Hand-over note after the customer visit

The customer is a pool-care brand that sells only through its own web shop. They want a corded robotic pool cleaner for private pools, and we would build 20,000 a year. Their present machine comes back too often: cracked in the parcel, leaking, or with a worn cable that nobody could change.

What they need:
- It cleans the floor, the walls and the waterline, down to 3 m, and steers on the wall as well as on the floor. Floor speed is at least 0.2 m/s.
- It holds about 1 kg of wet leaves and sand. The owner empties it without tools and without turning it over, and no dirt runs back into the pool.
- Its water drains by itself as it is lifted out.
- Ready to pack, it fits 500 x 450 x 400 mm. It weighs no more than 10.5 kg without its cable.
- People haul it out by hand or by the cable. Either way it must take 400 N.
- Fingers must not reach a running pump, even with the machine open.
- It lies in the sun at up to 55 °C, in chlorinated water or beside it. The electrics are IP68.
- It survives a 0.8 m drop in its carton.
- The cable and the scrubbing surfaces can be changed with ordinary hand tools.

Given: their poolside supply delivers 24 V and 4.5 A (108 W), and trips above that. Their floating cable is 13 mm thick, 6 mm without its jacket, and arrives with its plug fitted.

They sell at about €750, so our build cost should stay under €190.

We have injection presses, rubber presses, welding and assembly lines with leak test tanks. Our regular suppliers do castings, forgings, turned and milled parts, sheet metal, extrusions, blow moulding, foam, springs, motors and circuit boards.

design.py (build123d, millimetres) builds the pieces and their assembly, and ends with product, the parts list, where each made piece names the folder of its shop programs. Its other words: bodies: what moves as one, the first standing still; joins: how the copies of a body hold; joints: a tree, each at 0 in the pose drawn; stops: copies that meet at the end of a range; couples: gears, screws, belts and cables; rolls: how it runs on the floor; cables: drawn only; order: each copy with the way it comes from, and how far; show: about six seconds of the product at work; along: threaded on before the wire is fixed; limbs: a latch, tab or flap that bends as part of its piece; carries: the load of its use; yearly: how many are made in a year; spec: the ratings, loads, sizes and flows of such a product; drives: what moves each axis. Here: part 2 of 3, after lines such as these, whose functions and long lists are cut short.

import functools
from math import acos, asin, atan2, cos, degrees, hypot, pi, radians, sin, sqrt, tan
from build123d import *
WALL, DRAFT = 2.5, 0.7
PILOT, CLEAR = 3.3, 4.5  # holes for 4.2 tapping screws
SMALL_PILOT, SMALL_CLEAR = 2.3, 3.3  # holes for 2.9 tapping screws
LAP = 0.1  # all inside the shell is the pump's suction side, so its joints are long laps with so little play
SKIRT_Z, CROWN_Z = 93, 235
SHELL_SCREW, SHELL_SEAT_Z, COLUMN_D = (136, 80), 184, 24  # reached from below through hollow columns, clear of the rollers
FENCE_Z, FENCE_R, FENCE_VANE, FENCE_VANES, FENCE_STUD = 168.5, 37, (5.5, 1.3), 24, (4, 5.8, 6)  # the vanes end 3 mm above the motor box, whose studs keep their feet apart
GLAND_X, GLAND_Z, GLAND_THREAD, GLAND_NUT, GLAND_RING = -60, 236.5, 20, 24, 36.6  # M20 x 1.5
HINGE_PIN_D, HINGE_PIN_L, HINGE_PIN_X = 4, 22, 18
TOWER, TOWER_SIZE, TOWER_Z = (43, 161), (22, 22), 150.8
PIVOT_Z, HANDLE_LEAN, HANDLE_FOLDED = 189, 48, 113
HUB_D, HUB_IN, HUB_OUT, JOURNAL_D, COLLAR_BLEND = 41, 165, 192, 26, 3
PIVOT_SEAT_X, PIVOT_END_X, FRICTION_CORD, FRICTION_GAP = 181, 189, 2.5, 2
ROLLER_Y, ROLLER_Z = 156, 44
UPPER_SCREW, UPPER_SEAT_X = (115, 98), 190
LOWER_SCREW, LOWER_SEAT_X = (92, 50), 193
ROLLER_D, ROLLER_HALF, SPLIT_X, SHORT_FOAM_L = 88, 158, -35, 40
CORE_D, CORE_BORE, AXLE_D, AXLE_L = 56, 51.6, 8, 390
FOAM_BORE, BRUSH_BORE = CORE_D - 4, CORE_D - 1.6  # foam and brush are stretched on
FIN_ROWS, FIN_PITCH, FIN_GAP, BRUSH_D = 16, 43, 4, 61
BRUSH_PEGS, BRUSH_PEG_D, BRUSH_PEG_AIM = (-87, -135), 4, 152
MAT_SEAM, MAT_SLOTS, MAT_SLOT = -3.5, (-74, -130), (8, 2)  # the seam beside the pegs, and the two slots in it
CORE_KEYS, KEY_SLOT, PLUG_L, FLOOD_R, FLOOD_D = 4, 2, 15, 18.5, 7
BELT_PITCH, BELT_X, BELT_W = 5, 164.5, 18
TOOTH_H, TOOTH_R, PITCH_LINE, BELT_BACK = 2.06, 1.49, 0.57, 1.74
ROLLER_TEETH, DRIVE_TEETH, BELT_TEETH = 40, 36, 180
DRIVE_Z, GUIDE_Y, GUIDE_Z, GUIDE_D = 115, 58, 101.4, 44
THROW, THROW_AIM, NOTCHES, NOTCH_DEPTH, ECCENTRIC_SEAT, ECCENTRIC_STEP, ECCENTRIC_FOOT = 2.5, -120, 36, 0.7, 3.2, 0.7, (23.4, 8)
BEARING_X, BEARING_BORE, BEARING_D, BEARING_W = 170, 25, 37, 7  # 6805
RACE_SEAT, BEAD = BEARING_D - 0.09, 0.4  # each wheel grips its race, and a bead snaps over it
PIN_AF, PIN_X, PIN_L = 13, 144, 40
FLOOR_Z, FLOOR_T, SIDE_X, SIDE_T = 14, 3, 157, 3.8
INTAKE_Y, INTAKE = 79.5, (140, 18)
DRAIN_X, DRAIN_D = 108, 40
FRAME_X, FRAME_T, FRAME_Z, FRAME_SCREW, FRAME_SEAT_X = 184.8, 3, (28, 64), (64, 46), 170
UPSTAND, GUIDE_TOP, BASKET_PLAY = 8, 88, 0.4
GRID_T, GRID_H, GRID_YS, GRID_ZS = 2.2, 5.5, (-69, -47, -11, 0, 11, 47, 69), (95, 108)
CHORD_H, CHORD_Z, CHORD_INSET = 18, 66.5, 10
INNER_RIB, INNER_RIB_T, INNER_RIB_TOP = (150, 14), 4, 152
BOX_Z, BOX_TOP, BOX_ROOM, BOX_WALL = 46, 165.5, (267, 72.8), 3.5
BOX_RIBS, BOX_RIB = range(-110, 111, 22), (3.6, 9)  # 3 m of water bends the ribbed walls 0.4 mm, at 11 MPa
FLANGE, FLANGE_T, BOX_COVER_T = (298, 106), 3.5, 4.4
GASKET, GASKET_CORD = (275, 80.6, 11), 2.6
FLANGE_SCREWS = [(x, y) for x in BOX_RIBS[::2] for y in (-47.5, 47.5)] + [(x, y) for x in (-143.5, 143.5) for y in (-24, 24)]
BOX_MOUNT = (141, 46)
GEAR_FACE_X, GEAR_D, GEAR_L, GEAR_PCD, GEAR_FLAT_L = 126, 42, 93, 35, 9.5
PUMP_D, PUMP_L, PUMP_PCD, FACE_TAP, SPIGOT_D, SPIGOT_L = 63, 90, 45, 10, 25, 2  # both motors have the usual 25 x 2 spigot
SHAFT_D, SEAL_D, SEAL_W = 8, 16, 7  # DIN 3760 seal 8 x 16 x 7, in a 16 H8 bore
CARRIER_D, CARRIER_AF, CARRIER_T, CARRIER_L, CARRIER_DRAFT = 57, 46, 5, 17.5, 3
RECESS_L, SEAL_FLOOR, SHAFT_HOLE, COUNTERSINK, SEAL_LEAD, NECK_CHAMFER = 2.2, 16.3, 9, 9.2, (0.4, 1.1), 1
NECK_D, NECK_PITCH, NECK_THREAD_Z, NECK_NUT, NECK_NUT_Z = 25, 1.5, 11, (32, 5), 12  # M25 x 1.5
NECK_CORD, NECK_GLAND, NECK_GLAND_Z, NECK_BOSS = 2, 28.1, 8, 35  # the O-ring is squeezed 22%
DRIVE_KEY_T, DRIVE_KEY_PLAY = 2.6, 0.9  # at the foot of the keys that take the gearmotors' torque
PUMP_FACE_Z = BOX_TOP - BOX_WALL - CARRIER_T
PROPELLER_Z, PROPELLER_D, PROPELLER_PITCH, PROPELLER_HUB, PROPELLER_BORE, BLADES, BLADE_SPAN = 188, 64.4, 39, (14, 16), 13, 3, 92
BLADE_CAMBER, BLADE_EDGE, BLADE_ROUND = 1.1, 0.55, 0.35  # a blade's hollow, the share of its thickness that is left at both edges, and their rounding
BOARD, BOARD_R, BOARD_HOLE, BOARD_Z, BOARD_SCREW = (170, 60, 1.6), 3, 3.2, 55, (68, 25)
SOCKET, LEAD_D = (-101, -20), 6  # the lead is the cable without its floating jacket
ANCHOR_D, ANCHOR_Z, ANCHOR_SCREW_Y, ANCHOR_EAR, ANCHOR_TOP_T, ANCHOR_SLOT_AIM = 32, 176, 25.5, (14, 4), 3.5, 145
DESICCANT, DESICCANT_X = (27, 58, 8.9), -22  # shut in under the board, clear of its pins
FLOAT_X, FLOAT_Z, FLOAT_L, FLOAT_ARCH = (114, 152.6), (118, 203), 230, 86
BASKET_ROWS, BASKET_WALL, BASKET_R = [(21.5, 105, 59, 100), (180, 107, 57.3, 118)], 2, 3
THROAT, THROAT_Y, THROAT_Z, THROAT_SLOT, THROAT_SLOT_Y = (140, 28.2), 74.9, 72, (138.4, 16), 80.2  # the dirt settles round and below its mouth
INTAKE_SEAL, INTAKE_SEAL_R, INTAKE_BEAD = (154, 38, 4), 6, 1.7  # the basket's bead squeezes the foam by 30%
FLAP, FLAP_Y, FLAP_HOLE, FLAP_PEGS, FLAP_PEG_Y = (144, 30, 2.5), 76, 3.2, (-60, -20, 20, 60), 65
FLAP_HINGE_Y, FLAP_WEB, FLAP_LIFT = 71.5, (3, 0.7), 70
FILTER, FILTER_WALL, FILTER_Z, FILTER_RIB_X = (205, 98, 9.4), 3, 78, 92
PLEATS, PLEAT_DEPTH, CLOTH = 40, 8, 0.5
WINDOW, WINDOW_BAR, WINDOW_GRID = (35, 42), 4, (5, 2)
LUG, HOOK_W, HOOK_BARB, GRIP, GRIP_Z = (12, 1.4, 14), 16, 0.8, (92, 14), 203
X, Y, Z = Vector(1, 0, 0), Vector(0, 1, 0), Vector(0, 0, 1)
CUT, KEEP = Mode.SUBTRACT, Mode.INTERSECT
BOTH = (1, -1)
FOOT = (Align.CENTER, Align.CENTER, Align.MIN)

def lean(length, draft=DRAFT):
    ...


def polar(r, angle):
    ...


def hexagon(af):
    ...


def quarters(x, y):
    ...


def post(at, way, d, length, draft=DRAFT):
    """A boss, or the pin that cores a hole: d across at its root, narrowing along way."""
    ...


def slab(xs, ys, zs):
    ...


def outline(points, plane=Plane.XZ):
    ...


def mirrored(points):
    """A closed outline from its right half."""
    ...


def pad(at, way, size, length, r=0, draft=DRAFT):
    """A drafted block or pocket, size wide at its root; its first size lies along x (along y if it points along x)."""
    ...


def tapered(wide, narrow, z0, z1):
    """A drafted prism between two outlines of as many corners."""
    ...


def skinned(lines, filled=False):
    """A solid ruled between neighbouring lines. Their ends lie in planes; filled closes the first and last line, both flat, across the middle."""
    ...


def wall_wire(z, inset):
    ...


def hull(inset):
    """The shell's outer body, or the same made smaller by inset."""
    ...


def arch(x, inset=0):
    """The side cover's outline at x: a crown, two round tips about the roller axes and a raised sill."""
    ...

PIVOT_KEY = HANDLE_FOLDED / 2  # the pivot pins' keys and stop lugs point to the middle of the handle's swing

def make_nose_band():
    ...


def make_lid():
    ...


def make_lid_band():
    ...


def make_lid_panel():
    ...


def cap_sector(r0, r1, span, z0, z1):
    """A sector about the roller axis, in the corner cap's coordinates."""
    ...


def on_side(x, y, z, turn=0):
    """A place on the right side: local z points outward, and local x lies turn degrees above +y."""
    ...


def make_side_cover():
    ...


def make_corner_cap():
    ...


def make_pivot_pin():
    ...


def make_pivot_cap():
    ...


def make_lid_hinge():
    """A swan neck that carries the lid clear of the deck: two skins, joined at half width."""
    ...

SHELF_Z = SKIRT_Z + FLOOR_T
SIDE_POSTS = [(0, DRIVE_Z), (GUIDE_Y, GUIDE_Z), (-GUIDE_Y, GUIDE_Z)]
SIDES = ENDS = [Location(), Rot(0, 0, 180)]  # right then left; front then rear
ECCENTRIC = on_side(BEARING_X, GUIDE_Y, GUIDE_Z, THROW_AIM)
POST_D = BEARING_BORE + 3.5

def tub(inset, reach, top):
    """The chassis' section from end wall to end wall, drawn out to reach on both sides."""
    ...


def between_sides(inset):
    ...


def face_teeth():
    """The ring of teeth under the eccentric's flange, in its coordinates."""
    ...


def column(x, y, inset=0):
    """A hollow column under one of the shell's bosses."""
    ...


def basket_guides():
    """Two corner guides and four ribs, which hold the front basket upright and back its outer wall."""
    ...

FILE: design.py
def side_ribs():
    """The right wall's ribs, which keep the wheels' posts square under the belt's pull."""
    root, span = SIDE_X - 0.5, 2 * GRID_YS[-1]
    rib = lambda y, z, size, high: pad((root, y, z), X, size, SIDE_X + high - root, 0, 0.55)
    under_arch = lambda inset, s: Solid.make_loft([arch(root - 1, inset), arch(root + CHORD_H + 1, inset + s * lean(CHORD_H + 2, 0.55))], ruled=True)
    tall = 2 * (DRIVE_Z - CHORD_Z)
    grid = [rib(y, DRIVE_Z, (GRID_T, tall), GRID_H) & under_arch(CHORD_INSET + GRID_T / 2, 1) for y in GRID_YS]
    grid += [rib(0, z, (span, GRID_T), GRID_H) for z in GRID_ZS]
    crown = (under_arch(CHORD_INSET, 1) - under_arch(CHORD_INSET + GRID_T, -1)) & rib(0, DRIVE_Z, (span + 2 * GRID_T, tall), CHORD_H)
    (x, y), floor = INNER_RIB, FLOOR_Z + FLOOR_T
    inner = [pad(((x + root) / 2, s * y, floor), Z, (root - x, INNER_RIB_T), INNER_RIB_TOP - floor, 0, 0.52) for s in BOTH]
    return [*grid, crown, rib(0, CHORD_Z, (span + 2 * GRID_T, GRID_T), CHORD_H), *inner]


def make_chassis():
    floor, mount_z = FLOOR_Z + FLOOR_T, BOX_Z - BOX_COVER_T
    features, holes = [], []
    for a, b in quarters(1, 1):
        # Towers whose tops shut the hinge pins in, and columns for the shell's screws; a small hole lets the air out of each
        tower, (x, y) = (a * TOWER[0], b * TOWER[1]), (a * SHELL_SCREW[0], b * SHELL_SCREW[1])
        features += [pad((*tower, SHELF_Z - 1), Z, TOWER_SIZE, TOWER_Z - SHELF_Z + 1, 4), column(x, y)]
        holes += [pad((*tower, SKIRT_Z), Z, [v - 2 * WALL for v in TOWER_SIZE], TOWER_Z - SHELF_Z, 2), column(x, y, WALL), post((x, y, SHELL_SEAT_Z), -Z, CLEAR, 4, 0)]
        holes += [post((tower[0] + a * 4, tower[1], TOWER_Z), -Z, 2, 4, 0), post((x - a * 5.8, y, SHELL_SEAT_Z), -Z, 2, 4, 0)]
        # Posts for the motor unit, the side frames and the side covers
        for at, way, length in (((a * BOX_MOUNT[0], b * BOX_MOUNT[1], floor), Z, mount_z - floor), ((a * SIDE_X, b * FRAME_SCREW[0], FRAME_SCREW[1]), X * a, FRAME_SEAT_X - SIDE_X),
                                ((a * SIDE_X, b * UPPER_SCREW[0], UPPER_SCREW[1]), X * a, UPPER_SEAT_X - SIDE_X)):
            features.append(post(Vector(at) - way, way, 9.4, length + 1))
            holes.append(post(Vector(at) + way * length, -way, PILOT + 0.05, length - 0.5, 0.3))
    # The eccentric's collar, with its notches and screw boss
    seat, reach = Vector(THROW, 0, -ECCENTRIC_SEAT), BEARING_X - ECCENTRIC_SEAT - SIDE_X
    socket = post(seat, -Z, ECCENTRIC_FOOT[0] + 0.15, reach, 0.55) - post(seat, -Z, 8.4, reach, -DRAFT)
    collar, sockets = post(seat, -Z, POST_D - 0.3, reach + 1, -DRAFT), [socket, post(seat, -Z, PILOT, reach + 1.2, 0), *face_teeth()]
    guides, ribs = basket_guides(), side_ribs()
    for s, turn in zip(BOTH, SIDES):
        # Hollow posts: the ball races slide on, and the belt always pulls their inner rings the same way
        for y, z in SIDE_POSTS[::2]:
            root, way, shoulder = Vector(s * SIDE_X, s * y, z), X * s, BEARING_X - SIDE_X
            features += [post(root - way, way, POST_D, shoulder + 1), post(root + way * shoulder, way, BEARING_BORE - 0.05, BEARING_W - 0.8, 0),
                         post(root + way * (shoulder + BEARING_W - 0.8), way, BEARING_BORE - 0.05, 0.6, 30)]
            holes.append(post(root + way * 20, -way, 20.6, 20 if y else 26))
        features += [turn * ECCENTRIC * collar, *(turn * feature for feature in guides + ribs)]
        holes += [turn * ECCENTRIC * cut for cut in sockets]
        # Intake nozzles, and rims that grip the intake seals
        seal = lambda grow, draft: pad((0, s * THROAT_Y, floor), Z, [v + 2 * grow for v in INTAKE_SEAL[:2]], 3, INTAKE_SEAL_R + grow, draft)
        features += [pad((0, s * INTAKE_Y, FLOOR_Z), -Z, [v + 4.6 for v in INTAKE], 4, 5, 2), seal(1.7, DRAFT) - seal(-0.3, -DRAFT)]
        holes.append(pad((0, s * INTAKE_Y, floor), -Z, INTAKE, 8, 3, -1))
        # Drains with four spokes
        drain = Pos(s * DRAIN_X, 0, FLOOR_Z)
        holes += [drain * Rot(0, 0, 45 + 90 * k) * cap_sector(7, DRAIN_D / 2, 72, 0, FLOOR_T) for k in range(4)] + [post(drain.position, Z, 6, FLOOR_T, 0)]
    # The shell's sloping wall comes down on the lips of both arches and on the upstands round both shelves
    lipped = Solid.make_loft([arch(SIDE_X - 6, 2), arch(SIDE_X + 9, 2.2)], ruled=True) - Solid.make_loft([arch(SIDE_X, 4.7), arch(SIDE_X + 10, 4.5)], ruled=True)
    side = lipped & slab((0, 200), (-200, 200), (SKIRT_Z + 0.5, 200)) & hull(WALL + LAP)
    top = SHELF_Z + UPSTAND
    rim = [wall_wire(z, WALL + LAP) for z in (SKIRT_Z, top)]
    tray = [wall_wire(top, WALL + LAP + inset).moved(Pos(Z=z - top)) for z, inset in ((SHELF_Z, 1.8), (top + 1, 1.6))]
    tracks = [Solid.extrude(Face(arch(s * SIDE_X, 3.5)), X * s * 20) for s in BOTH]
    shelf = Solid.make_loft(rim, ruled=True).cut(Solid.make_loft(tray, ruled=True), slab((-200, 200), (-121, 121), (0, 200)), *tracks)
    with BuildPart() as chassis:
        add([tub(0, SIDE_X, SHELF_Z), side, side.mirror(Plane.YZ)])
        add(slab((-200, 200), (-250, 250), (SHELF_Z, 200)) & between_sides(SIDE_T), mode=CUT)
        add(shelf)
        add(tub(FLOOR_T, 200, SHELF_Z + 1) & between_sides(SIDE_T), mode=CUT)
        add(features)
        add(holes, mode=CUT)
    return chassis.part


def make_side_frame():
    """Lies inside the track and carries the roller axles outboard of their pulleys."""
    low, high = FRAME_Z
    reach, mid = FRAME_X - SIDE_X, (FRAME_X, 0, (low + high) / 2)
    with BuildPart() as frame:
        with BuildSketch(Plane.YZ.offset(FRAME_X)):
            Polygon(*mirrored([(120, low), (ROLLER_Y + 13, ROLLER_Z - 12), (ROLLER_Y + 13, ROLLER_Z + 12), (120, high)]), align=None)
            fillet(vertices().filter_by(lambda v: abs(v.X) > ROLLER_Y), 7)
            with Locations([(s * (ROLLER_Y + 10), ROLLER_Z) for s in BOTH]):
                SlotCenterToCenter(20, AXLE_D + 0.2, mode=CUT)
            # Holes that flood and drain the box behind the plate
            with Locations((0, low + 6.5), (0, high - 6.5)):
                Circle(3, mode=CUT)
        extrude(amount=FRAME_T)
        add(pad(mid, -X, (208, high - low - 1), reach, 6) - pad(mid, -X, (203, high - low - 6), reach, 3.5, -DRAFT))
        add([pad((FRAME_X, y, mid[2]), -X, (2, high - low - 4), reach - 6) for y in (-30, 30)])
        for s in BOTH:
            well, boss = Vector(FRAME_X, s * FRAME_SCREW[0], FRAME_SCREW[1]), Vector(FRAME_X + 1, s * LOWER_SCREW[0], LOWER_SCREW[1])
            add([post(well, -X, 13.4, FRAME_X - FRAME_SEAT_X), post(boss, X, 9, LOWER_SEAT_X - boss.X), post(boss, -X, 9, 5)])
            add([post(well + X * FRAME_T, -X, 8.9, FRAME_X + FRAME_T - FRAME_SEAT_X - WALL), post(well, -X, CLEAR, 20, 0), post(boss + X * 9, -X, PILOT, 16, 0)], mode=CUT)
    return frame.part


def make_drain_flap():
    """An umbrella valve: suction shuts it, and it lets the water out when the robot is lifted."""
    r = DRAIN_D / 2 + 5
    with BuildPart() as flap:
        revolve(outline([(0, -2.4), (6, -2.4), (r, -1), (r, 0), (3, 0), (3, FLOOR_T), (3.7, FLOOR_T), (3.7, FLOOR_T + 0.8), (2, FLOOR_T + 4), (0, FLOOR_T + 4)]), Axis.Z)
    return flap.part


def make_side_float():
    """It straddles the motor box, grips two columns, and floats up against the ribs of the shell's deck."""
    low, high = FLOAT_Z
    middle = Vector(sum(FLOAT_X) / 2, 0, low)
    with BuildPart() as block:
        add(pad(middle, Z, (FLOAT_X[1] - FLOAT_X[0], FLOAT_L), high - low, 5, 1))
        add(hull(WALL + 2), mode=KEEP)
        add(pad(middle, Z, (60, FLOAT_ARCH), BOX_TOP + 2 - low, 0, 1), mode=CUT)
        for s in BOTH:
            at = Vector(SHELL_SCREW[0], s * SHELL_SCREW[1], low)
            add([post(at, Z, COLUMN_D - 0.6 - 2 * lean(low - FLOOR_Z), high - low), pad(at + Vector(15, 0, SHELL_SEAT_Z - 1 - low), Z, (24, 5), 24, 0, -2)], mode=CUT)
    return block.part


# ---------------------------------------------------------------- tracks and rollers

def pitch_r(teeth):
    return teeth * BELT_PITCH / (2 * pi)


# The wheels in the belt's order: y, z and the pitch line's radius, negative where the belt's back runs on it
ROLLER_R, DRIVE_R, GUIDE_R = pitch_r(ROLLER_TEETH), pitch_r(DRIVE_TEETH), PITCH_LINE - BELT_BACK - GUIDE_D / 2
WHEELS = [(ROLLER_Y, ROLLER_Z, ROLLER_R), (GUIDE_Y, GUIDE_Z, GUIDE_R), (0, DRIVE_Z, DRIVE_R), (-GUIDE_Y, GUIDE_Z, GUIDE_R), (-ROLLER_Y, ROLLER_Z, ROLLER_R)]


def belt_runs():
    """For each wheel: the heading at which the belt arrives, the angle that it turns through and the span that follows."""
    spans = []
    for (y0, z0, r0), (y1, z1, r1) in zip(WHEELS, WHEELS[1:] + WHEELS[:1]):
        far = hypot(y1 - y0, z1 - z0)
        spans.append((atan2(z1 - z0, y1 - y0) + asin((r0 - r1) / far), sqrt(far * far - (r0 - r1) ** 2)))
    return [(before[0], (after[0] - before[0]) % (2 * pi) - 2 * pi * (r < 0), after[1]) for (_, _, r), before, after in zip(WHEELS, spans[-1:] + spans, spans)]


BELT_RUNS = belt_runs()
BELT_STARTS = [sum(wheel[2] * turn + span for wheel, (_, turn, span) in zip(WHEELS[:k], BELT_RUNS)) for k in range(len(WHEELS) + 1)]
TOOTH_STEP = BELT_STARTS[-1] / BELT_TEETH


def on_belt(run, out):
    """The point so far along the pitch line and so far outside it."""
    run %= BELT_STARTS[-1]
    k = max(i for i, start in enumerate(BELT_STARTS[:-1]) if start <= run)
    (y, z, r), (heading, turn, _), run = WHEELS[k], BELT_RUNS[k], run - BELT_STARTS[k]
    heading, past = heading + min(run, r * turn) / r, max(run - r * turn, 0)
    return y + (r + out) * sin(heading) + past * cos(heading), z - (r + out) * cos(heading) + past * sin(heading)


def mesh_angle(k):
    """Where a tooth of the belt lies on wheel k."""
    y, z = on_belt(round((BELT_STARTS[k] + WHEELS[k][2] * BELT_RUNS[k][1] / 2) / TOOTH_STEP) * TOOTH_STEP, 0)
    return degrees(atan2(z - WHEELS[k][1], y - WHEELS[k][0]))


def belt_loop(out):
    with BuildSketch() as loop:
        with BuildLine():
            for k, (_, turn, _) in enumerate(BELT_RUNS):
                arc = [on_belt(BELT_STARTS[k] + WHEELS[k][2] * turn * f, out) for f in (0, 0.5, 1)]
                ThreePointArc(*arc)
                Line(arc[2], on_belt(BELT_STARTS[k + 1], out))
        make_face()
    return loop.sketch


def make_track_belt():
    waist = TOOTH_R - TOOTH_H - PITCH_LINE
    tooth = [(TOOTH_R + 0.1, 0.4 - PITCH_LINE), (TOOTH_R, waist), (0, waist - TOOTH_R), (-TOOTH_R, waist), (-TOOTH_R - 0.1, 0.4 - PITCH_LINE)]
    teeth = []
    for k in range(BELT_TEETH):
        p = [on_belt(k * TOOTH_STEP + along, out) for along, out in tooth]
        teeth.append(Face(Wire([Edge.make_three_point_arc(*p[1:4]), *Wire.make_polygon([p[3], p[4], p[0], p[1]], close=False).edges()])))
    back, land = belt_loop(BELT_BACK - PITCH_LINE), belt_loop(-PITCH_LINE)
    with BuildPart() as belt:
        with BuildSketch():
            add(back)
            add(land, mode=CUT)
            add(teeth)
        extrude(amount=BELT_W)
    return belt.part


def toothed(teeth, root_z, tip_z):
    """An HTD 5M rim with a groove on +x, drafted from root_z toward tip_z."""
    def ring(z):
        less = lean(abs(z - root_z), 0.55)
        tip, r, step = pitch_r(teeth) - PITCH_LINE - less, TOOTH_R + 0.14 + less, 360 / teeth
        waist = tip - TOOTH_H - 0.14 + r - 0.2
        groove = [(tip, -r - 0.2), (waist, -r), (tip - TOOTH_H - 0.14, 0), (waist, r), (tip, r + 0.2)]
        edges = []
        for k in range(teeth):
            p = [(*polar(radius, k * step + degrees(across / tip)), z) for radius, across in groove]
            land = [(*polar(tip, (k + 0.5) * step), z), (*polar(tip, (k + 1) * step + degrees(groove[0][1] / tip)), z)]
            edges += [Edge.make_line(*p[:2]), Edge.make_three_point_arc(*p[1:4]), Edge.make_line(*p[3:]), Edge.make_three_point_arc(p[4], *land)]
        return Wire(edges)
    return Solid.make_loft([ring(root_z), ring(tip_z)], ruled=True)


def key_slots(length):
    return [pad((0, 0, 0), -Z, (CORE_D, KEY_SLOT), length, 0, -DRAFT).rotate(Axis.Z, 180 * k / (CORE_KEYS // 2)) - post((0, 0, 1), -Z, 40, length + 2, 0) for k in range(CORE_KEYS // 2)]


def plug_wall(length):
    """The outside of a plug, from its tip back to the roller core's mouth. The fit only holds it until the roller is in:
    the core's keys take the torque, and the side frames shut it in."""
    r = CORE_BORE / 2 + 0.03
    return [(r - 0.7, -length), (r - lean(length - 1, 0.55), 1 - length), (r, 0)]


def bearing_bore(z0, land, z1):
    """A plain bearing's bore from z1 down to z0: a short straight land, and draft toward both mouths."""
    r = AXLE_D / 2 + 0.12
    mouth = r + lean(z1 - land[1])
    return [(mouth + 0.4, z1), (mouth, z1 - 0.4), (r, land[1]), (r, land[0]), (r + lean(land[0] - z0), z0)]


PULLEY_LAND, BUSH_LAND = (13, 18), (-6, -1)


def make_roller_pulley():
    flange, rim, end = BELT_X - ROLLER_HALF - 0.3, BELT_X + BELT_W + 1 - ROLLER_HALF, FRAME_X - 0.4 - ROLLER_HALF
    with BuildPart() as pulley:
        revolve(outline([(6.3, -8), (6.5, flange - 2), (23.4, flange - 2), (23.7, -PLUG_L), *plug_wall(PLUG_L), (27, 0), (27.1, flange - 2), (35.5, flange - 1.8), (35.5, flange - 0.4), (31, flange),
                         (6.6, flange), (6.3, end), *bearing_bore(-8, PULLEY_LAND, end)]), Axis.Z)
        add(toothed(ROLLER_TEETH, flange - 0.5, rim) - post((0, 0, rim), -Z, 52, rim))
        with PolarLocations(16.2, 5, 9):
            add(pad((0, 0, flange - 0.5), Z, (20.8, 1.5), 14))
        add(key_slots(PLUG_L + 1), mode=CUT)
        # Holes between the spokes flood the roller, and drain it
        with PolarLocations(FLOOD_R, 5, 45):
            add(post((0, 0, flange - 3), Z, FLOOD_D, 4, 0), mode=CUT)
    return pulley.part


def make_core_bush():
    with BuildPart() as bush:
        revolve(outline([(6.2, -12), (6.4, -1), (23.6, -1), (23.8, -9), *plug_wall(9), (CORE_D / 2 - 0.5, 0), (CORE_D / 2 - 0.5, 1), *bearing_bore(-12, BUSH_LAND, 1)]), Axis.Z)
        add(key_slots(10), mode=CUT)
    return bush.part


FOAM_CORE_L, BRUSH_CORE_L = ROLLER_HALF + SPLIT_X - 1.2, ROLLER_HALF - SPLIT_X - 1.2
LONG_FOAM_L, BRUSH_L = ROLLER_HALF + SPLIT_X - 1, ROLLER_HALF - SPLIT_X - SHORT_FOAM_L - 1


def roller_core(length, pegs=()):
    """A tube with a web at half length; keys inside both ends take the pulley's torque."""
    deep = length / 2 - 1.2
    with BuildPart() as core:
        Cylinder(CORE_D / 2, length, align=(Align.CENTER, Align.CENTER, Align.MAX))
        for z, way in ((0, -Z), (-length, Z)):
            keys = [pad((0, 0, z), way, (CORE_D, 1.3), deep + 1, 0, -0.55).rotate(Axis.Z, 180 * k / (CORE_KEYS // 2)) for k in range(CORE_KEYS // 2)]
            add(post((0, 0, z), way, CORE_BORE, deep, 0.55).cut(*keys) + post((0, 0, z), way, CORE_BORE - 3.6, deep, 0.55), mode=CUT)
        add([post((0, 0, 0), -Z, AXLE_D + 2, length, 0), *(post((x, y, 0), -Z, FLOOD_D, length, 0) for x, y in quarters(*polar(FLOOD_R, 45)))], mode=CUT)
        for z in pegs:
            add(post((CORE_D / 2 - 1, 0, z), X, BRUSH_PEG_D, 3, 0))
    return core.part


def make_foam_core():
    return roller_core(FOAM_CORE_L)


def make_brush_core():
    return roller_core(BRUSH_CORE_L, BRUSH_PEGS)


def sleeve(od, bore, length):
    with BuildPart() as ring:
        with BuildSketch():
            Circle(od / 2)
            Circle(bore / 2, mode=CUT)
        extrude(amount=length)
    return ring.part


def make_long_foam_sleeve():
    return sleeve(ROLLER_D, FOAM_BORE, LONG_FOAM_L)


def make_short_foam_sleeve():
    return sleeve(ROLLER_D, FOAM_BORE, SHORT_FOAM_L)


def make_brush():
    fin = outline([(BRUSH_D / 2 - 1, -1.3), (ROLLER_D / 2, -0.9), (ROLLER_D / 2, 0.9), (BRUSH_D / 2 - 1, 1.3)], Plane.XY).face()
    fins = []
    for row in range(FIN_ROWS):
        # Neighbouring rows are slit half a pitch apart
        slits = [z for k in range(5) if 10 < (z := (k + 0.5 * (row % 2) + 0.25) * FIN_PITCH) < BRUSH_L - 10]
        for z0, z1 in zip([0, *(z + FIN_GAP / 2 for z in slits)], [*(z - FIN_GAP / 2 for z in slits), BRUSH_L]):
            fins.append(Solid.extrude(fin.moved(Pos(Z=-z0)), -Z * (z1 - z0)).rotate(Axis.Z, (row + 0.5) * 360 / FIN_ROWS))
    with BuildPart() as brush:
        add([post((0, 0, 0), -Z, BRUSH_D, BRUSH_L, 0), *fins])
        add([post((0, 0, 0), -Z, BRUSH_BORE, BRUSH_L, 0), *(post((20, 0, z + SHORT_FOAM_L), X, BRUSH_PEG_D, 12, 0) for z in BRUSH_PEGS)], mode=CUT)
        add([slab((BRUSH_D / 2 - 1, BRUSH_D), (MAT_SEAM - 0.4, MAT_SEAM + 0.4), (-BRUSH_L, 0)) & post((0, 0, 0), -Z, BRUSH_D + 0.4, BRUSH_L, 0),
             *(pad((BRUSH_D / 2 - 2, MAT_SEAM + 0.5, z + SHORT_FOAM_L), X, MAT_SLOT[::-1], 2.2, 0, 0) for z in MAT_SLOTS)], mode=CUT)
    return brush.part


AXLE_THREAD, AXLE_PITCH, AXLE_TAP, AXLE_CORE, AXLE_DRILL, AXLE_CHAMFER = 4, 0.7, 11, 3.3, 14, 0.6  # M4


def make_roller_axle():
    with BuildPart() as axle:
        Cylinder(AXLE_D / 2, AXLE_L)
        chamfer(edges().filter_by(GeomType.CIRCLE), AXLE_CHAMFER)
        for s in BOTH:
            end = (0, 0, s * AXLE_L / 2)
            add([post(end, -Z * s, AXLE_THREAD, AXLE_TAP, 0), post(end, -Z * s, AXLE_CORE, AXLE_DRILL, 0)], mode=CUT)
    return axle.part


def make_drive_pulley():
    """Its origin is the inner edge of the belt."""
    seat, web, socket = BEARING_X - BELT_X, BELT_W + 0.5, PIN_X + PIN_L + 0.3 - BELT_X
    r = RACE_SEAT / 2
    bead = [(r + 0.5, seat - 3), (r - BEAD, seat - 0.6), (r - BEAD, seat - 0.1), (r + lean(BEARING_W), seat - 0.05)]
    with BuildPart() as pulley:
        revolve(outline([(0, web + 3.5), (9, web + 3.5), (9.1, web + 2.2), (31, web + 2.2), (31, web + 0.4), (27.8, web), (20.9, web), (20.5, seat - 3),
                         *bead, (r, seat + BEARING_W), (17.5, seat + BEARING_W), (17.3, web), (9.6, web), (9.4, 9), (0, 9)]), Axis.Z)
        add(toothed(DRIVE_TEETH, web + 0.5, -1) - post((0, 0, -1), Z, 46.2, web + 2))
        add([tapered(hexagon(PIN_AF + 0.5), hexagon(PIN_AF + 0.3), 9, socket)], mode=CUT)
    return pulley.part


def d_section(d, flat, z0, z1, draft=0):
    """A length of shaft with a flat on +x, so far from the axis."""
    return post((0, 0, z0), Z, d, z1 - z0, draft) - pad((flat + d, 0, z0), Z, (2 * d, 2 * d), z1 - z0, 0, -draft)


def make_drive_pin():
    with BuildPart() as pin:
        with BuildSketch():
            RegularPolygon(PIN_AF / 2, 6, major_radius=False)
        extrude(amount=PIN_L)
        chamfer(edges().group_by(Axis.Z)[-1], 0.7)
        add([d_section(SHAFT_D + 0.15, 3.08, 0, GEAR_FLAT_L + 0.5), post((0, 0, PIN_L), -Z, 8.4, PIN_L - GEAR_FLAT_L - 3)], mode=CUT)
    return pin.part


def make_guide_wheel():
    """Its origin is the inner face of its ball race; the tread is slightly crowned."""
    r, seat, low, high = GUIDE_D / 2, RACE_SEAT / 2, BELT_X - 0.5 - BEARING_X, BELT_X + BELT_W + 0.5 - BEARING_X
    with BuildPart() as wheel:
        tread = [(19.6, low), (r - 0.12, low), (r, BEARING_W / 2), (r - 0.12, high), (19.6, high)]
        bead = [(19.3, BEARING_W + 3), (seat - BEAD, BEARING_W + 0.6), (seat - BEAD, BEARING_W + 0.1), (seat, BEARING_W + 0.05)]
        shoulder = [(seat, 0), (17.4, 0), (17.4, -1.3), (19.4, -1.5)]
        revolve(outline(tread + bead + shoulder), Axis.Z)
    return wheel.part


def finger_slots():
    return [pad((0, 0, 1), Z, size, 12, 0, -1) for size in ((4, POST_D), (POST_D, 4))]


def make_eccentric():
    """Its origin is the inner face of its ball race. A bar across two slots turns it, and its screw draws its teeth into the collar's notches."""
    r, step, (foot, deep) = BEARING_BORE / 2 - 0.02, ECCENTRIC_STEP, ECCENTRIC_FOOT
    seat = Vector(THROW, 0, -ECCENTRIC_SEAT)
    bead = [(r, BEARING_W + 0.05), (r + BEAD, BEARING_W + 0.1), (r + BEAD, BEARING_W + 0.6), (r - 0.5, BEARING_W + 2.6)]
    with BuildPart() as eccentric:
        add([post(seat, Z, POST_D - 0.3, ECCENTRIC_SEAT - step, 0), post(seat, -Z, foot, deep, 0.55) - post(seat, -Z, foot - 4.2, deep, -0.55)])
        add([tooth & post(seat + Z, -Z, POST_D - 0.5, 2, 0) for tooth in face_teeth()])
        revolve(outline([(r - 2.3, -step - 1), (POST_D / 2, -step - 1), (POST_D / 2, 0), (r, 0), *bead, (r - 2, BEARING_W + 2.6)]), Axis.Z)
        add([post(seat, Z, CLEAR, ECCENTRIC_SEAT, 0), *finger_slots()], mode=CUT)
    return eccentric.part


# ---------------------------------------------------------------- motor unit

GEAR_SCREWS = [polar(GEAR_PCD / 2, 90 * k) for k in range(4)]
PUMP_SCREWS = quarters(*polar(PUMP_PCD / 2, 45))
ANCHOR_SCREWS = [(GLAND_X, s * ANCHOR_SCREW_Y) for s in BOTH]
MOTOR_FACES = [side * on_side(GEAR_FACE_X, 0, DRIVE_Z) for side in SIDES] + [Pos(Z=PUMP_FACE_Z)]


def box_room(grow, z0=BOX_Z):
    return pad((0, 0, z0), Z, [s + 2 * grow + 2 * lean(BOX_Z - z0) for s in BOX_ROOM], BOX_TOP - BOX_WALL + grow - z0, 7 + grow)

def make_motor_box():
    roof, deck, land, key = BOX_TOP - BOX_WALL, BOX_Z + FLANGE_T, GEAR_FACE_X + CARRIER_T, CARRIER_AF / 2 + 1.4
    # Round each carrier's neck: a boss for the lock nut, and a gland with a lead-in for the O-ring
    boss = post((0, 0, NECK_NUT_Z), -Z, NECK_BOSS, NECK_NUT_Z - NECK_GLAND_Z + 0.5, -1)
    gland = [post((0, 0, CARRIER_T - 1), Z, NECK_D + 0.2, 5, 0), post((0, 0, NECK_GLAND_Z), Z, NECK_GLAND, 5, 0), post((0, 0, NECK_NUT_Z - 0.8), Z, NECK_GLAND, 1, -20)]
    features = [face * boss for face in MOTOR_FACES]
    holes = [*(face * cut for face in MOTOR_FACES for cut in gland), post((*SOCKET, BOX_TOP), -Z, 16.2, 4, 0)]
    # Inside: keys for the carriers' flats
    inside = [pad((a * (land + 0.2), b * ((CARRIER_AF + DRIVE_KEY_T) / 2 + DRIVE_KEY_PLAY), DRIVE_Z - 18), Z, (7, DRIVE_KEY_T), roof - DRIVE_Z + 19, 0, -0.55) for a, b in quarters(1, 1)]
    inside += [pad((s * key, 0, roof + 1), -Z, (2.4, 34), CARRIER_T, 0, 1) for s in BOTH]
    for s in BOTH:
        for x in BOX_RIBS:
            rib = pad((x, s * (BOX_ROOM[1] / 2 + BOX_WALL), BOX_Z + 1), Z, (BOX_RIB[0], 2 * BOX_RIB[1]), BOX_TOP - BOX_Z - 2, 0, 0.52)
            features.append(rib - box_room(BOX_WALL / 2))
    for x, y in FLANGE_SCREWS:
        # Flange bosses; those at the ends, which no rib meets, have gussets
        features.append(post((x, y, BOX_Z + 1), Z, 8.6, 11.5))
        if abs(x) > BOX_ROOM[0] / 2:
            features.append(pad((x - 5.5 * x / abs(x), y, BOX_Z + 1), Z, (5, 1.8), 10))
        holes.append(post((x, y, BOX_Z), Z, PILOT, 10.2, 0))
    holes += [post((x, y, BOX_Z), Z, CLEAR, FLANGE_T, 0) for x, y in quarters(*BOX_MOUNT)]
    # The cable anchor's bosses, and a rib that leads their pull to the walls
    features += [*(post((x, y, BOX_TOP), Z, 9.4, ANCHOR_Z - BOX_TOP) for x, y in ANCHOR_SCREWS), pad((GLAND_X, 0, BOX_TOP), Z, (2.6, BOX_ROOM[1] + 3), ANCHOR_Z - BOX_TOP - 0.5)]
    holes += [post((x, y, ANCHOR_Z), -Z, PILOT, ANCHOR_Z - BOX_TOP, 0) for x, y in ANCHOR_SCREWS]
    # Studs between the feet of the bridge's vanes, so that no finger spreads them
    features += [pad((FENCE_R - 1, 0, BOX_TOP), Z, FENCE_STUD[:2], FENCE_STUD[2]).rotate(Axis.Z, 360 * k / FENCE_VANES) for k in range(FENCE_VANES)]
    with BuildPart() as box:
        add([box_room(BOX_WALL), pad((0, 0, BOX_Z), Z, FLANGE, FLANGE_T, 7)])
        fillet([edge for edge in edges().filter_by_position(Axis.Z, deck - 0.01, deck + 0.01) if abs(edge.center().X) < FLANGE[0] / 2 - 8 and abs(edge.center().Y) < FLANGE[1] / 2 - 8], 1.5)
        add(box_room(0, BOX_Z - 1), mode=CUT)
        add(features + inside)
        add(holes, mode=CUT)
    return box.part


def make_motor_plate():
    """It takes up the draft of the box's wall, so that the gearmotor's carrier stands square. Its tail points up."""
    wall = Plane((0, 0, BOX_ROOM[0] / 2 - lean(DRIVE_Z - BOX_Z) - GEAR_FACE_X - CARRIER_T), z_dir=(0, *polar(1, 90 - DRAFT)))
    with BuildPart() as plate:
        with BuildSketch():
            RectangleRounded(CARRIER_AF, CARRIER_AF + 4, 8)
            with Locations((0, CARRIER_AF / 2 + 2)):
                RectangleRounded(12, 10, 3)
            Circle(NECK_D / 2 + 0.1, mode=CUT)
        extrude(amount=3)
        split(bisect_by=wall, keep=Keep.BOTTOM)
    return plate.part


def carrier_flange(z0, z1):
    """The forged flange between two heights: round, with two flats."""
    grow = -2 * lean(z0, CARRIER_DRAFT)
    return post((0, 0, z0), Z, CARRIER_D + grow, z1 - z0, CARRIER_DRAFT) & pad((0, 0, z0), Z, (CARRIER_AF + grow, 2 * CARRIER_D), z1 - z0, 0, CARRIER_DRAFT)


def make_seal_carrier():
    """Its origin is the motor's face. It has the holes for both motors, and all their screws stay in the dry."""
    r, seal = NECK_D / 2, SEAL_D / 2
    neck = [(0, CARRIER_T), (r, CARRIER_T), (r, CARRIER_L - NECK_CHAMFER), (r - NECK_CHAMFER, CARRIER_L), (0, CARRIER_L)]
    bore = [(0, 0), (SPIGOT_D / 2 + 0.3, 0), (SPIGOT_D / 2, 0.3), (SPIGOT_D / 2, RECESS_L), (seal + SEAL_LEAD[0], RECESS_L), (seal, RECESS_L + SEAL_LEAD[1]),
            (seal, SEAL_FLOOR), (SHAFT_HOLE / 2, SEAL_FLOOR), (SHAFT_HOLE / 2, CARRIER_L), (0, CARRIER_L)]
    with BuildPart() as carrier:
        add(carrier_flange(0, CARRIER_T))
        revolve(outline(neck), Axis.Z)
        revolve(outline(bore), Axis.Z, mode=CUT)
        with Locations([(x, y, CARRIER_T) for x, y in GEAR_SCREWS + PUMP_SCREWS]):
            add([post((0, 0, 0), -Z, CLEAR, CARRIER_T, 0), post((0, 0, 0), -Z, COUNTERSINK, (COUNTERSINK - CLEAR) / 2, 45)], mode=CUT)
    return carrier.part


def gasket_path():
    with BuildSketch() as path:
        RectangleRounded(*GASKET)
    return path.sketch.face().outer_wire()


GROOVE = (3.4, 2)


def make_box_cover():
    """Its origin is the middle of the sealing face."""
    with BuildPart() as cover:
        add(pad((0, 0, 0), -Z, FLANGE, BOX_COVER_T, 7))
        add(pad((0, 0, -BOX_COVER_T), Z, [s - 5 for s in BOX_ROOM], BOX_COVER_T - FLANGE_T, 5, 10), mode=CUT)
        # The register inside the box, ribs against the water's pressure and the desiccant's pocket
        add(pad((0, 0, 0), Z, [s - 0.5 for s in BOX_ROOM], 3, 6.8, 3) - pad((0, 0, 0), Z, [s - 4.5 for s in BOX_ROOM], 3, 4.8, -3))
        add([pad((x, 0, 0), Z, (1.8, BOX_ROOM[1] - 3), 2.8) for x in (-80, -40, 0, 40, 80)])
        add(pad((DESICCANT_X, 0, 0), Z, [s + 4 for s in DESICCANT[:2]], 3, 5) - pad((DESICCANT_X, 0, 0), Z, [s + 0.4 for s in DESICCANT[:2]], 3, 3.2, 0))
        with Locations(quarters(*BOARD_SCREW)):
            add(post((0, 0, 0), Z, 6.4, BOARD_Z - BOX_Z))
        groove = lambda grow, draft: pad((0, 0, 0), -Z, [s + 2 * grow for s in GASKET[:2]], GROOVE[1], GASKET[2] + grow, draft)
        add([groove(GROOVE[0] / 2, 1) - groove(-GROOVE[0] / 2, -1), *(post((x, y, 0), -Z, CLEAR, BOX_COVER_T, 0) for x, y in FLANGE_SCREWS + quarters(*BOX_MOUNT)),
             *(post((x, y, 0.2), Z, SMALL_PILOT, 10, 0) for x, y in quarters(*BOARD_SCREW))], mode=CUT)
    return cover.part


def make_box_gasket():
    path = gasket_path()
    with BuildPart() as gasket:
        with BuildSketch(Plane(path @ 0, z_dir=path % 0)):
            Circle(GASKET_CORD / 2)
        sweep(path=path)
    return gasket.part


def make_control_board():
    with BuildPart() as board:
        with BuildSketch():
            RectangleRounded(*BOARD[:2], BOARD_R)
            with Locations(quarters(*BOARD_SCREW)):
                Circle(BOARD_HOLE / 2, mode=CUT)
        extrude(amount=BOARD[2])
    return board.part


def blade_line(r, start, span, rise):
    """A cambered helix of the propeller: it falls toward the leading edge, and its rise over the blade's middle line tapers toward both edges."""
    def height(angle):
        out = (2 * angle / BLADE_SPAN) ** 2
        return PROPELLER_HUB[1] / 2 - PROPELLER_PITCH * angle / 360 + BLADE_CAMBER * (out - 0.5) + rise * (1 - (1 - BLADE_EDGE) * out)

    angles = [start + span * k / 8 for k in range(9)]
    return [Vector(*polar(r, a), height(a)) for a in angles]


def make_propeller():
    d, h = PROPELLER_HUB
    section = [(d / 2 - 1, 1.3), (PROPELLER_D / 2, 0.8), (PROPELLER_D / 2, -0.8), (d / 2 - 1, -1.3)]
    with BuildPart() as blade:
        add(skinned([blade_line(r, -BLADE_SPAN / 2, BLADE_SPAN, rise) for r, rise in section]))
        fillet([edge for end in faces().filter_by(GeomType.PLANE) for edge in end.edges().sort_by(SortBy.LENGTH)[-2:]], BLADE_ROUND)
    with BuildPart() as propeller:
        add([post((0, 0, h / 2), Z * s, d, h / 2, 0.55) for s in BOTH])
        with PolarLocations(0, BLADES):
            add(blade.part)
        add([d_section(6.3, 2.65, 0, PROPELLER_BORE, 0.55), post((0, 0, 0), Z, 3.3, h, 0)], mode=CUT)
    return propeller.part


def anchor_slot(grow=0):
    """The slot by which the lead enters the anchor."""
    return pad((ANCHOR_D / 2, 0, ANCHOR_Z), Z, (ANCHOR_D - 4, LEAD_D + 1.8 + 2 * grow), GLAND_Z - ANCHOR_Z, 0, 0.55).rotate(Axis.Z, ANCHOR_SLOT_AIM)


def make_cable_anchor():
    """It carries the gland, and takes the cable's pull to the motor box and so to the chassis."""
    high, (wide, thick), nut_z = GLAND_Z - ANCHOR_Z, ANCHOR_EAR, GLAND_Z - ANCHOR_TOP_T
    gusset = lambda x, half, reach: [(x - half, -reach), (x + half, -reach), (x + half, reach), (x - half, reach)]
    with BuildPart() as anchor:
        add([post((0, 0, GLAND_Z), -Z, ANCHOR_D, high, -0.55), pad((0, 0, ANCHOR_Z), Z, (wide, 2 * ANCHOR_SCREW_Y + 11), thick, 2)])
        add([tapered(gusset(s * 5.6, 1.1, ANCHOR_SCREW_Y + 3), gusset(s * 5.6, 0.8, ANCHOR_D / 2 - 2), ANCHOR_Z + thick, ANCHOR_Z + 32) for s in BOTH])
        add([post((0, 0, nut_z - 6), -Z, ANCHOR_D - 3.6, high, -0.55), tapered(hexagon(GLAND_NUT + 0.45), hexagon(GLAND_NUT + 0.25), nut_z - 6, nut_z),
             post((0, 0, GLAND_Z), -Z, GLAND_THREAD + 0.4, ANCHOR_TOP_T, 0), anchor_slot(), *(post((0, y, ANCHOR_Z), Z, CLEAR, thick, 0) for _, y in ANCHOR_SCREWS)], mode=CUT)
    return anchor.part


# ---------------------------------------------------------------- filters

BASKET_Z, RIM_Z = (row[0] for row in BASKET_ROWS)


def basket_size(z, grow):
    """Middle y, length and width of the front basket at z."""
    low, high = BASKET_ROWS
    _, half, near, far = (a + (b - a) * (z - low[0]) / (high[0] - low[0]) for a, b in zip(low, high))
    return -(near + far) / 2, 2 * (half + grow), far - near + 2 * grow


def basket_body(grow, z0):
    corners = lambda y, length, width: [(a * length / 2, y + b * width / 2) for a, b in ((1, 1), (-1, 1), (-1, -1), (1, -1))]
    body = tapered(corners(*basket_size(z0, grow)), corners(*basket_size(RIM_Z, grow)), z0, RIM_Z)
    return body.fillet(BASKET_R + grow, [edge for edge in body.edges() if z0 + 1 < edge.center().Z < RIM_Z - 1])


WINDOW_Z = FILTER_Z + FILTER[1] / 2


def filter_place(s):
    """The middle of a filter panel's back, on the inner (1) or outer (-1) wall of the front basket; local z points into the basket."""
    foot, top = (Vector(0, y + s * width / 2, z) for z in (FILTER_Z, RIM_Z) for y, _, width in [basket_size(z, -BASKET_WALL)])
    up = (top - foot).normalized()
    return Plane(foot + up * FILTER[1] / 2, x_dir=X * s, z_dir=(X * s).cross(up)).location


FILTER_PLACES = [filter_place(s) for s in BOTH]


def throat(grow):
    """The hollow of the intake throat, or the same made larger by grow."""
    return pad((0, -THROAT_Y, BASKET_Z - 3), Z, [s + 2 * grow for s in THROAT], THROAT_Z - BASKET_WALL + grow - BASKET_Z + 3, 2 + grow, 0.55)


def make_filter_basket():
    floor, (rim_y, rim_l, _) = BASKET_Z + BASKET_WALL, basket_size(RIM_Z, 0)
    # Ribs carry the filter panels, and fingers on them keep each panel's foot at the wall
    ribs = []
    for place, s in zip(FILTER_PLACES, BOTH):
        y = (place * Pos(0, -FILTER[1] / 2, 2)).position.Y
        seat = place * pad((0, -FILTER[1] / 2, 0), Y, (FILTER[0], 2 * FILTER[2] + 0.2), 20, 0, -2)
        ribs += [pad((x, y, floor), Z, (2.4, 22), FILTER_Z + 7 - floor, 0, 0.55) - seat for x in (-FILTER_RIB_X, FILTER_RIB_X)]
    riser = throat(BASKET_WALL) + Pos(Y=10) * throat(BASKET_WALL)
    with BuildPart() as basket:
        add(basket_body(0, BASKET_Z))
        add(basket_body(-BASKET_WALL, floor).cut(riser, *ribs), mode=CUT)
        # Underneath: the bead for the intake seal, and two feet. At the rim: lugs for the cover's hooks
        add(pad((0, -THROAT_Y, BASKET_Z), -Z, [s + 3.6 for s in THROAT], INTAKE_BEAD, 3.8, 2))
        for s in BOTH:
            add([pad((s * FILTER_RIB_X, basket_size(BASKET_Z, 0)[0], BASKET_Z), -Z, (2, 36), BASKET_Z - FLOOR_Z - FLOOR_T),
                 pad((s * (rim_l / 2 + LUG[1] - 1.2), rim_y, RIM_Z), -Z, (2.4, LUG[0]), LUG[2], 0, 0.55)])
        add([throat(0), pad((0, -THROAT_SLOT_Y, THROAT_Z), -Z, THROAT_SLOT, 3, 1.8, 0)], mode=CUT)
        with Locations(Plane.XZ.offset(50)), Locations((0, WINDOW_Z)), GridLocations(*(s + WINDOW_BAR for s in WINDOW), *WINDOW_GRID):
            add(pad((0, 0, 0), Z, WINDOW, 75, 3, 0), mode=CUT)
        # Headed pegs for the intake flap
        with Locations([(x, -FLAP_PEG_Y, THROAT_Z) for x in FLAP_PEGS]):
            add([post((0, 0, 0), Z, FLAP_HOLE + 0.4, FLAP[2], 0), post((0, 0, FLAP[2]), Z, FLAP_HOLE + 0.85, 2.5, 15)])
    return basket.part


def make_intake_flap():
    """It lifts on its thin web with the stream, and falls shut when the pump stops."""
    hinge_y, (wide, thin) = FLAP_Y - FLAP_HINGE_Y, FLAP_WEB
    with BuildPart() as flap:
        with BuildSketch():
            RectangleRounded(*FLAP[:2], 3)
            with Locations([(x, FLAP_Y - FLAP_PEG_Y) for x in FLAP_PEGS]):
                Circle(FLAP_HOLE / 2, mode=CUT)
        extrude(amount=FLAP[2])
        add(pad((0, hinge_y, thin), Z, (FLAP[0] + 2, wide), FLAP[2], 0, -30), mode=CUT)
    return flap.part


def make_intake_seal():
    with BuildPart() as seal:
        with BuildSketch():
            RectangleRounded(*INTAKE_SEAL[:2], INTAKE_SEAL_R)
            with Locations((0, THROAT_Y - INTAKE_Y)):
                RectangleRounded(*INTAKE, 3, mode=CUT)
        extrude(amount=INTAKE_SEAL[2])
    return seal.part


PLEAT_PACK = [s - 2 * FILTER_WALL for s in FILTER[:2]]


def make_filter_frame():
    """The pleats are potted into it all round, and the stream presses it on the basket's wall."""
    middle = (0, 0, FILTER[2] / 2)
    with BuildPart() as frame:
        add([pad(middle, Z * s, FILTER[:2], FILTER[2] / 2, 1, 0.55) for s in BOTH])
        add([pad(middle, Z * s, PLEAT_PACK, FILTER[2] / 2, 0, -0.55) for s in BOTH], mode=CUT)
    return frame.part


def make_filter_pleats():
    long, high = (s - 0.04 for s in PLEAT_PACK)
    pitch = long / PLEATS
    rise = CLOTH * hypot(pitch / 2, PLEAT_DEPTH) / (pitch / 2)
    folds = [(k * pitch / 2 - long / 2, (FILTER[2] - PLEAT_DEPTH) / 2 + (PLEAT_DEPTH - rise) * (k % 2)) for k in range(2 * PLEATS + 1)]
    with BuildPart() as pleats:
        extrude(outline(folds + [(x, z + rise) for x, z in folds[::-1]]), high / 2, both=True)
    return pleats.part


def grip_hole():
    """The finger room under the filter cover's grip."""
    y = basket_size(RIM_Z, 0)[0] + GRIP[1] / 2 + 1
    low, high = RIM_Z + BASKET_WALL + 1.2, GRIP_Z - 3
    return pad((0, y, (low + high) / 2), -Y, (GRIP[0] - 6, high - low), 60, 1.5, -0.55)


def hook_window(s):
    """The window through which the steel forms the back of a hook and its barb."""
    y, length, _ = basket_size(RIM_Z, 0)
    return pad((s * (length / 2 + LUG[1] - 1.1), y, RIM_Z - LUG[2] - 0.1), Z, (2.3, HOOK_W + 0.1), LUG[2] + BASKET_WALL + 1, 0, -DRAFT)


def make_filter_cover():
    """It shuts the basket, keeps its walls from bulging and its panels in, and has the grip to lift it out by."""
    (y, length, width), top = basket_size(RIM_Z, 0), RIM_Z + BASKET_WALL
    rim = lambda grow, z, deep, draft: pad((0, y, z), -Z, (length + 2 * grow, width + 2 * grow), deep, BASKET_R + grow, draft)
    out, catch = length / 2 + LUG[1], RIM_Z - LUG[2] - 0.1
    hook = [(out - 1, top), (out + 2.1, top), (out + 1.8, catch - 4), (out + 0.6, catch - 4), (out - HOOK_BARB - 0.15, catch - 0.8), (out - HOOK_BARB - 0.15, catch)]
    with BuildPart() as cover:
        add(rim(1.7, top, BASKET_WALL + 5, 0.55))
        add([rim(0.1, RIM_Z, 5, -2), pad((0, y, RIM_Z), -Z, (length + 10, HOOK_W + 8), 5, 0, -2)], mode=CUT)
        add([pad((0, y, top), -Z, (2 * out + 4.2, HOOK_W + 7), BASKET_WALL, 1, 0), pad((0, y, top), Z, GRIP, GRIP_Z - top, 1, 1)])
        for s in BOTH:
            add(Solid.extrude(outline([(s * x, z) for x, z in hook], Plane.XZ.offset(HOOK_W / 2 - y)).face(), Y * HOOK_W))
        add([grip_hole(), *(hook_window(s) for s in BOTH)], mode=CUT)
        # A rib in front of each panel's head, and stops over it
        for place, s in zip(FILTER_PLACES, BOTH):
            head, low = ((place * Pos(0, FILTER[1] / 2 - down, FILTER[2])).position for down in (0, 5))
            front = s * min(s * head.Y, s * low.Y) - s * 1.1
            add([pad((0, front, RIM_Z), -Z, (FILTER[0] - 8, 1.8), RIM_Z - low.Z), *(pad((x, front + s * 3.5, RIM_Z), -Z, (1.6, 7), RIM_Z - head.Z - 0.2) for x in (-FILTER_RIB_X, 0, FILTER_RIB_X))])
        # Holes that let the air out; they are too small for leaves, and pass 0.3% of the stream
        add([post((s * (length / 2 - 12), y, RIM_Z), Z, 2, BASKET_WALL, 0) for s in BOTH], mode=CUT)
    return cover.part


# ---------------------------------------------------------------- bought parts

def motor_case(steps, screws):
    """A motor behind its face at z = 0, with its spigot and four M4 holes; steps are diameters and lengths."""
    with BuildPart() as case:
        z = 0
        for d, length in steps:
            add(post((0, 0, z), -Z, d, length, 0))
            z -= length
        Cylinder(SPIGOT_D / 2 - 0.02, SPIGOT_L, align=FOOT)
        add([post((0, 0, SPIGOT_L), -Z, SHAFT_D + 0.05, SPIGOT_L + 12.1, 0), *(post((x, y, 0), -Z, 4, FACE_TAP, 0) for x, y in screws)], mode=CUT)
    return case.part


def make_gearmotor():
    return motor_case([(GEAR_D, 36), (GEAR_D - 4, GEAR_L - 46), (GEAR_D - 6, 10)], GEAR_SCREWS)


def make_gearmotor_shaft():
    """Its end has a 20 degree lead-in for the seals' lips, and its flat runs out in a ramp."""
    flat, r = PIN_X - GEAR_FACE_X, SHAFT_D / 2
    end = flat + GEAR_FLAT_L
    with BuildPart() as shaft:
        add([post((0, 0, -12), Z, SHAFT_D, end + 10, 0), post((0, 0, end - 2), Z, SHAFT_D, 2, 20)])
        extrude(outline([(r + 0.2, flat - 2.2), (r + 0.2, end), (r - 1, end), (r - 1, flat)]), r, both=True, mode=CUT)
    return shaft.part


def make_pump_motor():
    return motor_case([(PUMP_D, 8), (PUMP_D - 1, PUMP_L - 24), (PUMP_D, 16)], PUMP_SCREWS)


PUMP_SHAFT_END = PROPELLER_Z + PROPELLER_BORE - PUMP_FACE_Z


def make_pump_shaft():
    """A 20 degree cone leads the seals' lips from 6 to 8 mm."""
    step, cone = PROPELLER_Z - PUMP_FACE_Z - 0.5, 1 / tan(radians(20))
    with BuildPart() as shaft:
        add([post((0, 0, -12), Z, SHAFT_D, step - cone + 12, 0), post((0, 0, step - cone), Z, SHAFT_D, cone, 20), d_section(6, 2.5, step, PUMP_SHAFT_END)])
        add(post((0, 0, PUMP_SHAFT_END), -Z, 3, 8, 0), mode=CUT)
    return shaft.part


def make_shaft_seal():
    lip, r = SHAFT_D / 2, SEAL_D / 2
    with BuildPart() as seal:
        revolve(outline([(lip, 0), (r, 0), (r, SEAL_W), (r - 1, SEAL_W), (r - 1, 2), (lip + 1.4, 2), (lip + 1.4, 5.5), (lip, 5.5)]), Axis.Z)
    return seal.part


def make_inner_ring():
    return sleeve(28.8, BEARING_BORE, BEARING_W)


def make_outer_ring():
    return sleeve(BEARING_D, 29.2, BEARING_W)


SWIVEL, SWIVEL_L = (25, 262, 16), 110
CABLE_D, GUARD_Z, GUARD_R, GUARD_BEND, GUARD_TURNS = 13, 30, 175, 20, 8


def make_bend_guard():
    """A spiral cable gland, flexed a little by its cable."""
    bend = Axis((GUARD_R, 0, GUARD_Z), Y)
    core = lambda d: Solid.revolve(Face(Wire.make_circle(d / 2, Plane.XY.offset(GUARD_Z))), GUARD_BEND, bend)
    with BuildPart() as guard:
        revolve(outline([(0, -10), (GLAND_THREAD / 2, -10), (GLAND_THREAD / 2, 0), (12.5, 0), (12.5, 25), (11, GUARD_Z), (0, GUARD_Z)]), Axis.Z)
        for z, h in ((0, 4), (5, 15)):
            with BuildSketch(Plane.XY.offset(z)):
                RegularPolygon(13.5, 6, major_radius=False, rotation=15)
            extrude(amount=h)
        turns = []
        for k in range(GUARD_TURNS):
            last = k == GUARD_TURNS - 1
            ring = post((0, 0, GUARD_Z - 4.4 * last - 2.2), Z, 23 - 0.55 * k, 8.8 if last else 4.4, 0).rotate(Axis((0, 0, GUARD_Z), Y), 0 if last else 6)
            turns.append(ring.rotate(bend, GUARD_BEND * (k + 0.7) / GUARD_TURNS))
        add([core(CABLE_D + 2), *turns])
        add([core(CABLE_D + 0.2) + post((0, 0, -10), Z, CABLE_D + 0.2, GUARD_Z + 10, 0)], mode=CUT)
    return guard.part


def make_cable_socket():
    with BuildPart() as socket:
        revolve(outline([(0, -12), (8, -12), (8, 0), (11.5, 0), (11.5, 3), (8, 3), (8, 12), (0, 12)]), Axis.Z)
    return socket.part


def lock_nut(d, af, high):
    with BuildPart() as nut:
        with BuildSketch():
            RegularPolygon(af / 2, 6, major_radius=False)
            Circle(d / 2, mode=CUT)
        extrude(amount=-high)
    return nut.part


def make_socket_nut():
    return lock_nut(16, 20, 4)


def make_gland_nut():
    return lock_nut(GLAND_THREAD, GLAND_NUT, 5)


def make_carrier_nut():
    return lock_nut(NECK_D, *NECK_NUT)


def make_cable_collar():
    return sleeve(CABLE_D + 4, CABLE_D, 8)


def make_cable_plug():
    with BuildPart() as plug:
        revolve(outline([(0, 12), (8, 12), (8, 4), (11, 4), (11, 14), (8, 15), (8, 24), (6, 26), (0, 26)]), Axis.Z)
        add(post((0, 0, 20), -X, 10, 18, 2))
    return plug.part


def make_swivel_body():
    with BuildPart() as body:
        revolve(outline([(0, 0), (8, 0), (10, 18), (16, 26), (16, 54), (15, 55), (8, 55), (8, 35), (0, 35)]), Axis.Z)
    return body.part


def make_swivel_rotor():
    with BuildPart() as rotor:
        revolve(outline([(0, 35.2), (7.9, 35.2), (7.9, 55.2), (15, 55.2), (16, 56), (16, 84), (10, 92), (8, SWIVEL_L), (0, SWIVEL_L)]), Axis.Z)
    return rotor.part


def make_desiccant_bag():
    with BuildPart() as bag:
        with BuildSketch():
            RectangleRounded(*DESICCANT[:2], 3)
        extrude(amount=DESICCANT[2])
        fillet(edges().group_by(Axis.Z)[-1], 2)
    return bag.part


def pan_screw(d, length, head, high, point):
    with BuildPart() as screw:
        revolve(outline([(0, -length), (d * (0.1 if point else 0.39), -length), (d / 2, d * (0.8 if point else 0.12) - length), (d / 2, 0),
                         (head / 2, 0), (head / 2, high / 2), (head * 0.32, high), (0, high)]), Axis.Z)
        with PolarLocations(0, 2, 0, 180):
            add(pad((0, 0, high), -Z, (head * 0.52, head * 0.13), high * 0.55, 0, 8), mode=CUT)
    return screw.part


def make_screw():
    return pan_screw(4.2, 13, 8, 3.5, True)


def make_long_screw():
    return pan_screw(4.2, 19, 8, 3.5, True)


def make_small_screw():
    return pan_screw(2.9, 9.5, 5.5, 2.4, True)


def make_machine_screw():
    return pan_screw(4, 12, 8, 3.1, False)


MOTOR_SCREW_HEAD = 8.96  # ISO 10642 M4


def make_motor_screw():
    r = MOTOR_SCREW_HEAD / 2
    with BuildPart() as screw:
        revolve(outline([(0, -12), (1.6, -12), (2, -11.6), (2, 2 - r), (r, 0), (0, 0)]), Axis.Z)
        add(tapered(hexagon(2.5), hexagon(2.5), -1.7, 0), mode=CUT)
    return screw.part


def make_propeller_screw():
    return pan_screw(3, 8, 5.6, 2.4, False)


def o_ring(bore, cord):
    with BuildPart() as ring:
        Torus((bore + cord) / 2, cord / 2)
    return ring.part


def make_carrier_seal():
    return o_ring(NECK_D, NECK_CORD)


def make_hinge_pin():
    with BuildPart() as pin:
        Cylinder(HINGE_PIN_D / 2, HINGE_PIN_L, align=FOOT)
        chamfer(edges().filter_by(GeomType.CIRCLE), 0.4)
    return pin.part


def make_friction_ring():
    return o_ring(JOURNAL_D, FRICTION_CORD)


# ---------------------------------------------------------------- assembly

def facing(x, y, z, way):
    return Plane((x, y, z), z_dir=way).location


HANDLE = Pos(0, 0, PIVOT_Z) * Rot(90 - HANDLE_LEAN, 0, 0)
PIVOTS = [Plane((s * HUB_IN, 0, PIVOT_Z), x_dir=(0, *polar(1, 90 - PIVOT_KEY)), z_dir=X * s).location for s in BOTH]
# Each track drives the brush half of one roller and the long foam half of the other
TOOTH_ANGLE = 360 / ROLLER_TEETH
BRUSH_TURN = mesh_angle(4) + TOOTH_ANGLE * round((BRUSH_PEG_AIM - mesh_angle(4)) / TOOTH_ANGLE)
BRUSH_HALVES = [side * on_side(ROLLER_HALF, -ROLLER_Y, ROLLER_Z, BRUSH_TURN) for side in SIDES]
FOAM_HALVES = [side * on_side(ROLLER_HALF, ROLLER_Y, ROLLER_Z, mesh_angle(0)) for side in SIDES]
DRIVES = [side * on_side(0, 0, DRIVE_Z, mesh_angle(2)) for side in SIDES]
RACES = [side * on_side(BEARING_X, y, z) for side in SIDES for y, z in SIDE_POSTS]
MOTOR_SCREWS = [face * Pos(x, y, CARRIER_T - (COUNTERSINK - MOTOR_SCREW_HEAD) / 2) for face, screws in zip(MOTOR_FACES, (GEAR_SCREWS, GEAR_SCREWS, PUMP_SCREWS)) for x, y in screws]

if __name__ == "__main__":
    lid, lid_band, lid_panel, lid_hinge, hinge_pin, nose_band = make_lid(), make_lid_band(), make_lid_panel(), make_lid_hinge(), make_hinge_pin(), make_nose_band()
    side_cover, corner_cap, side_frame, belt = make_side_cover(), make_corner_cap(), make_side_frame(), make_track_belt()
    pivot_pin, pivot_cap, friction_ring = make_pivot_pin(), make_pivot_cap(), make_friction_ring()
    roller_pulley, core_bush, foam_core, brush_core, axle = make_roller_pulley(), make_core_bush(), make_foam_core(), make_brush_core(), make_roller_axle()
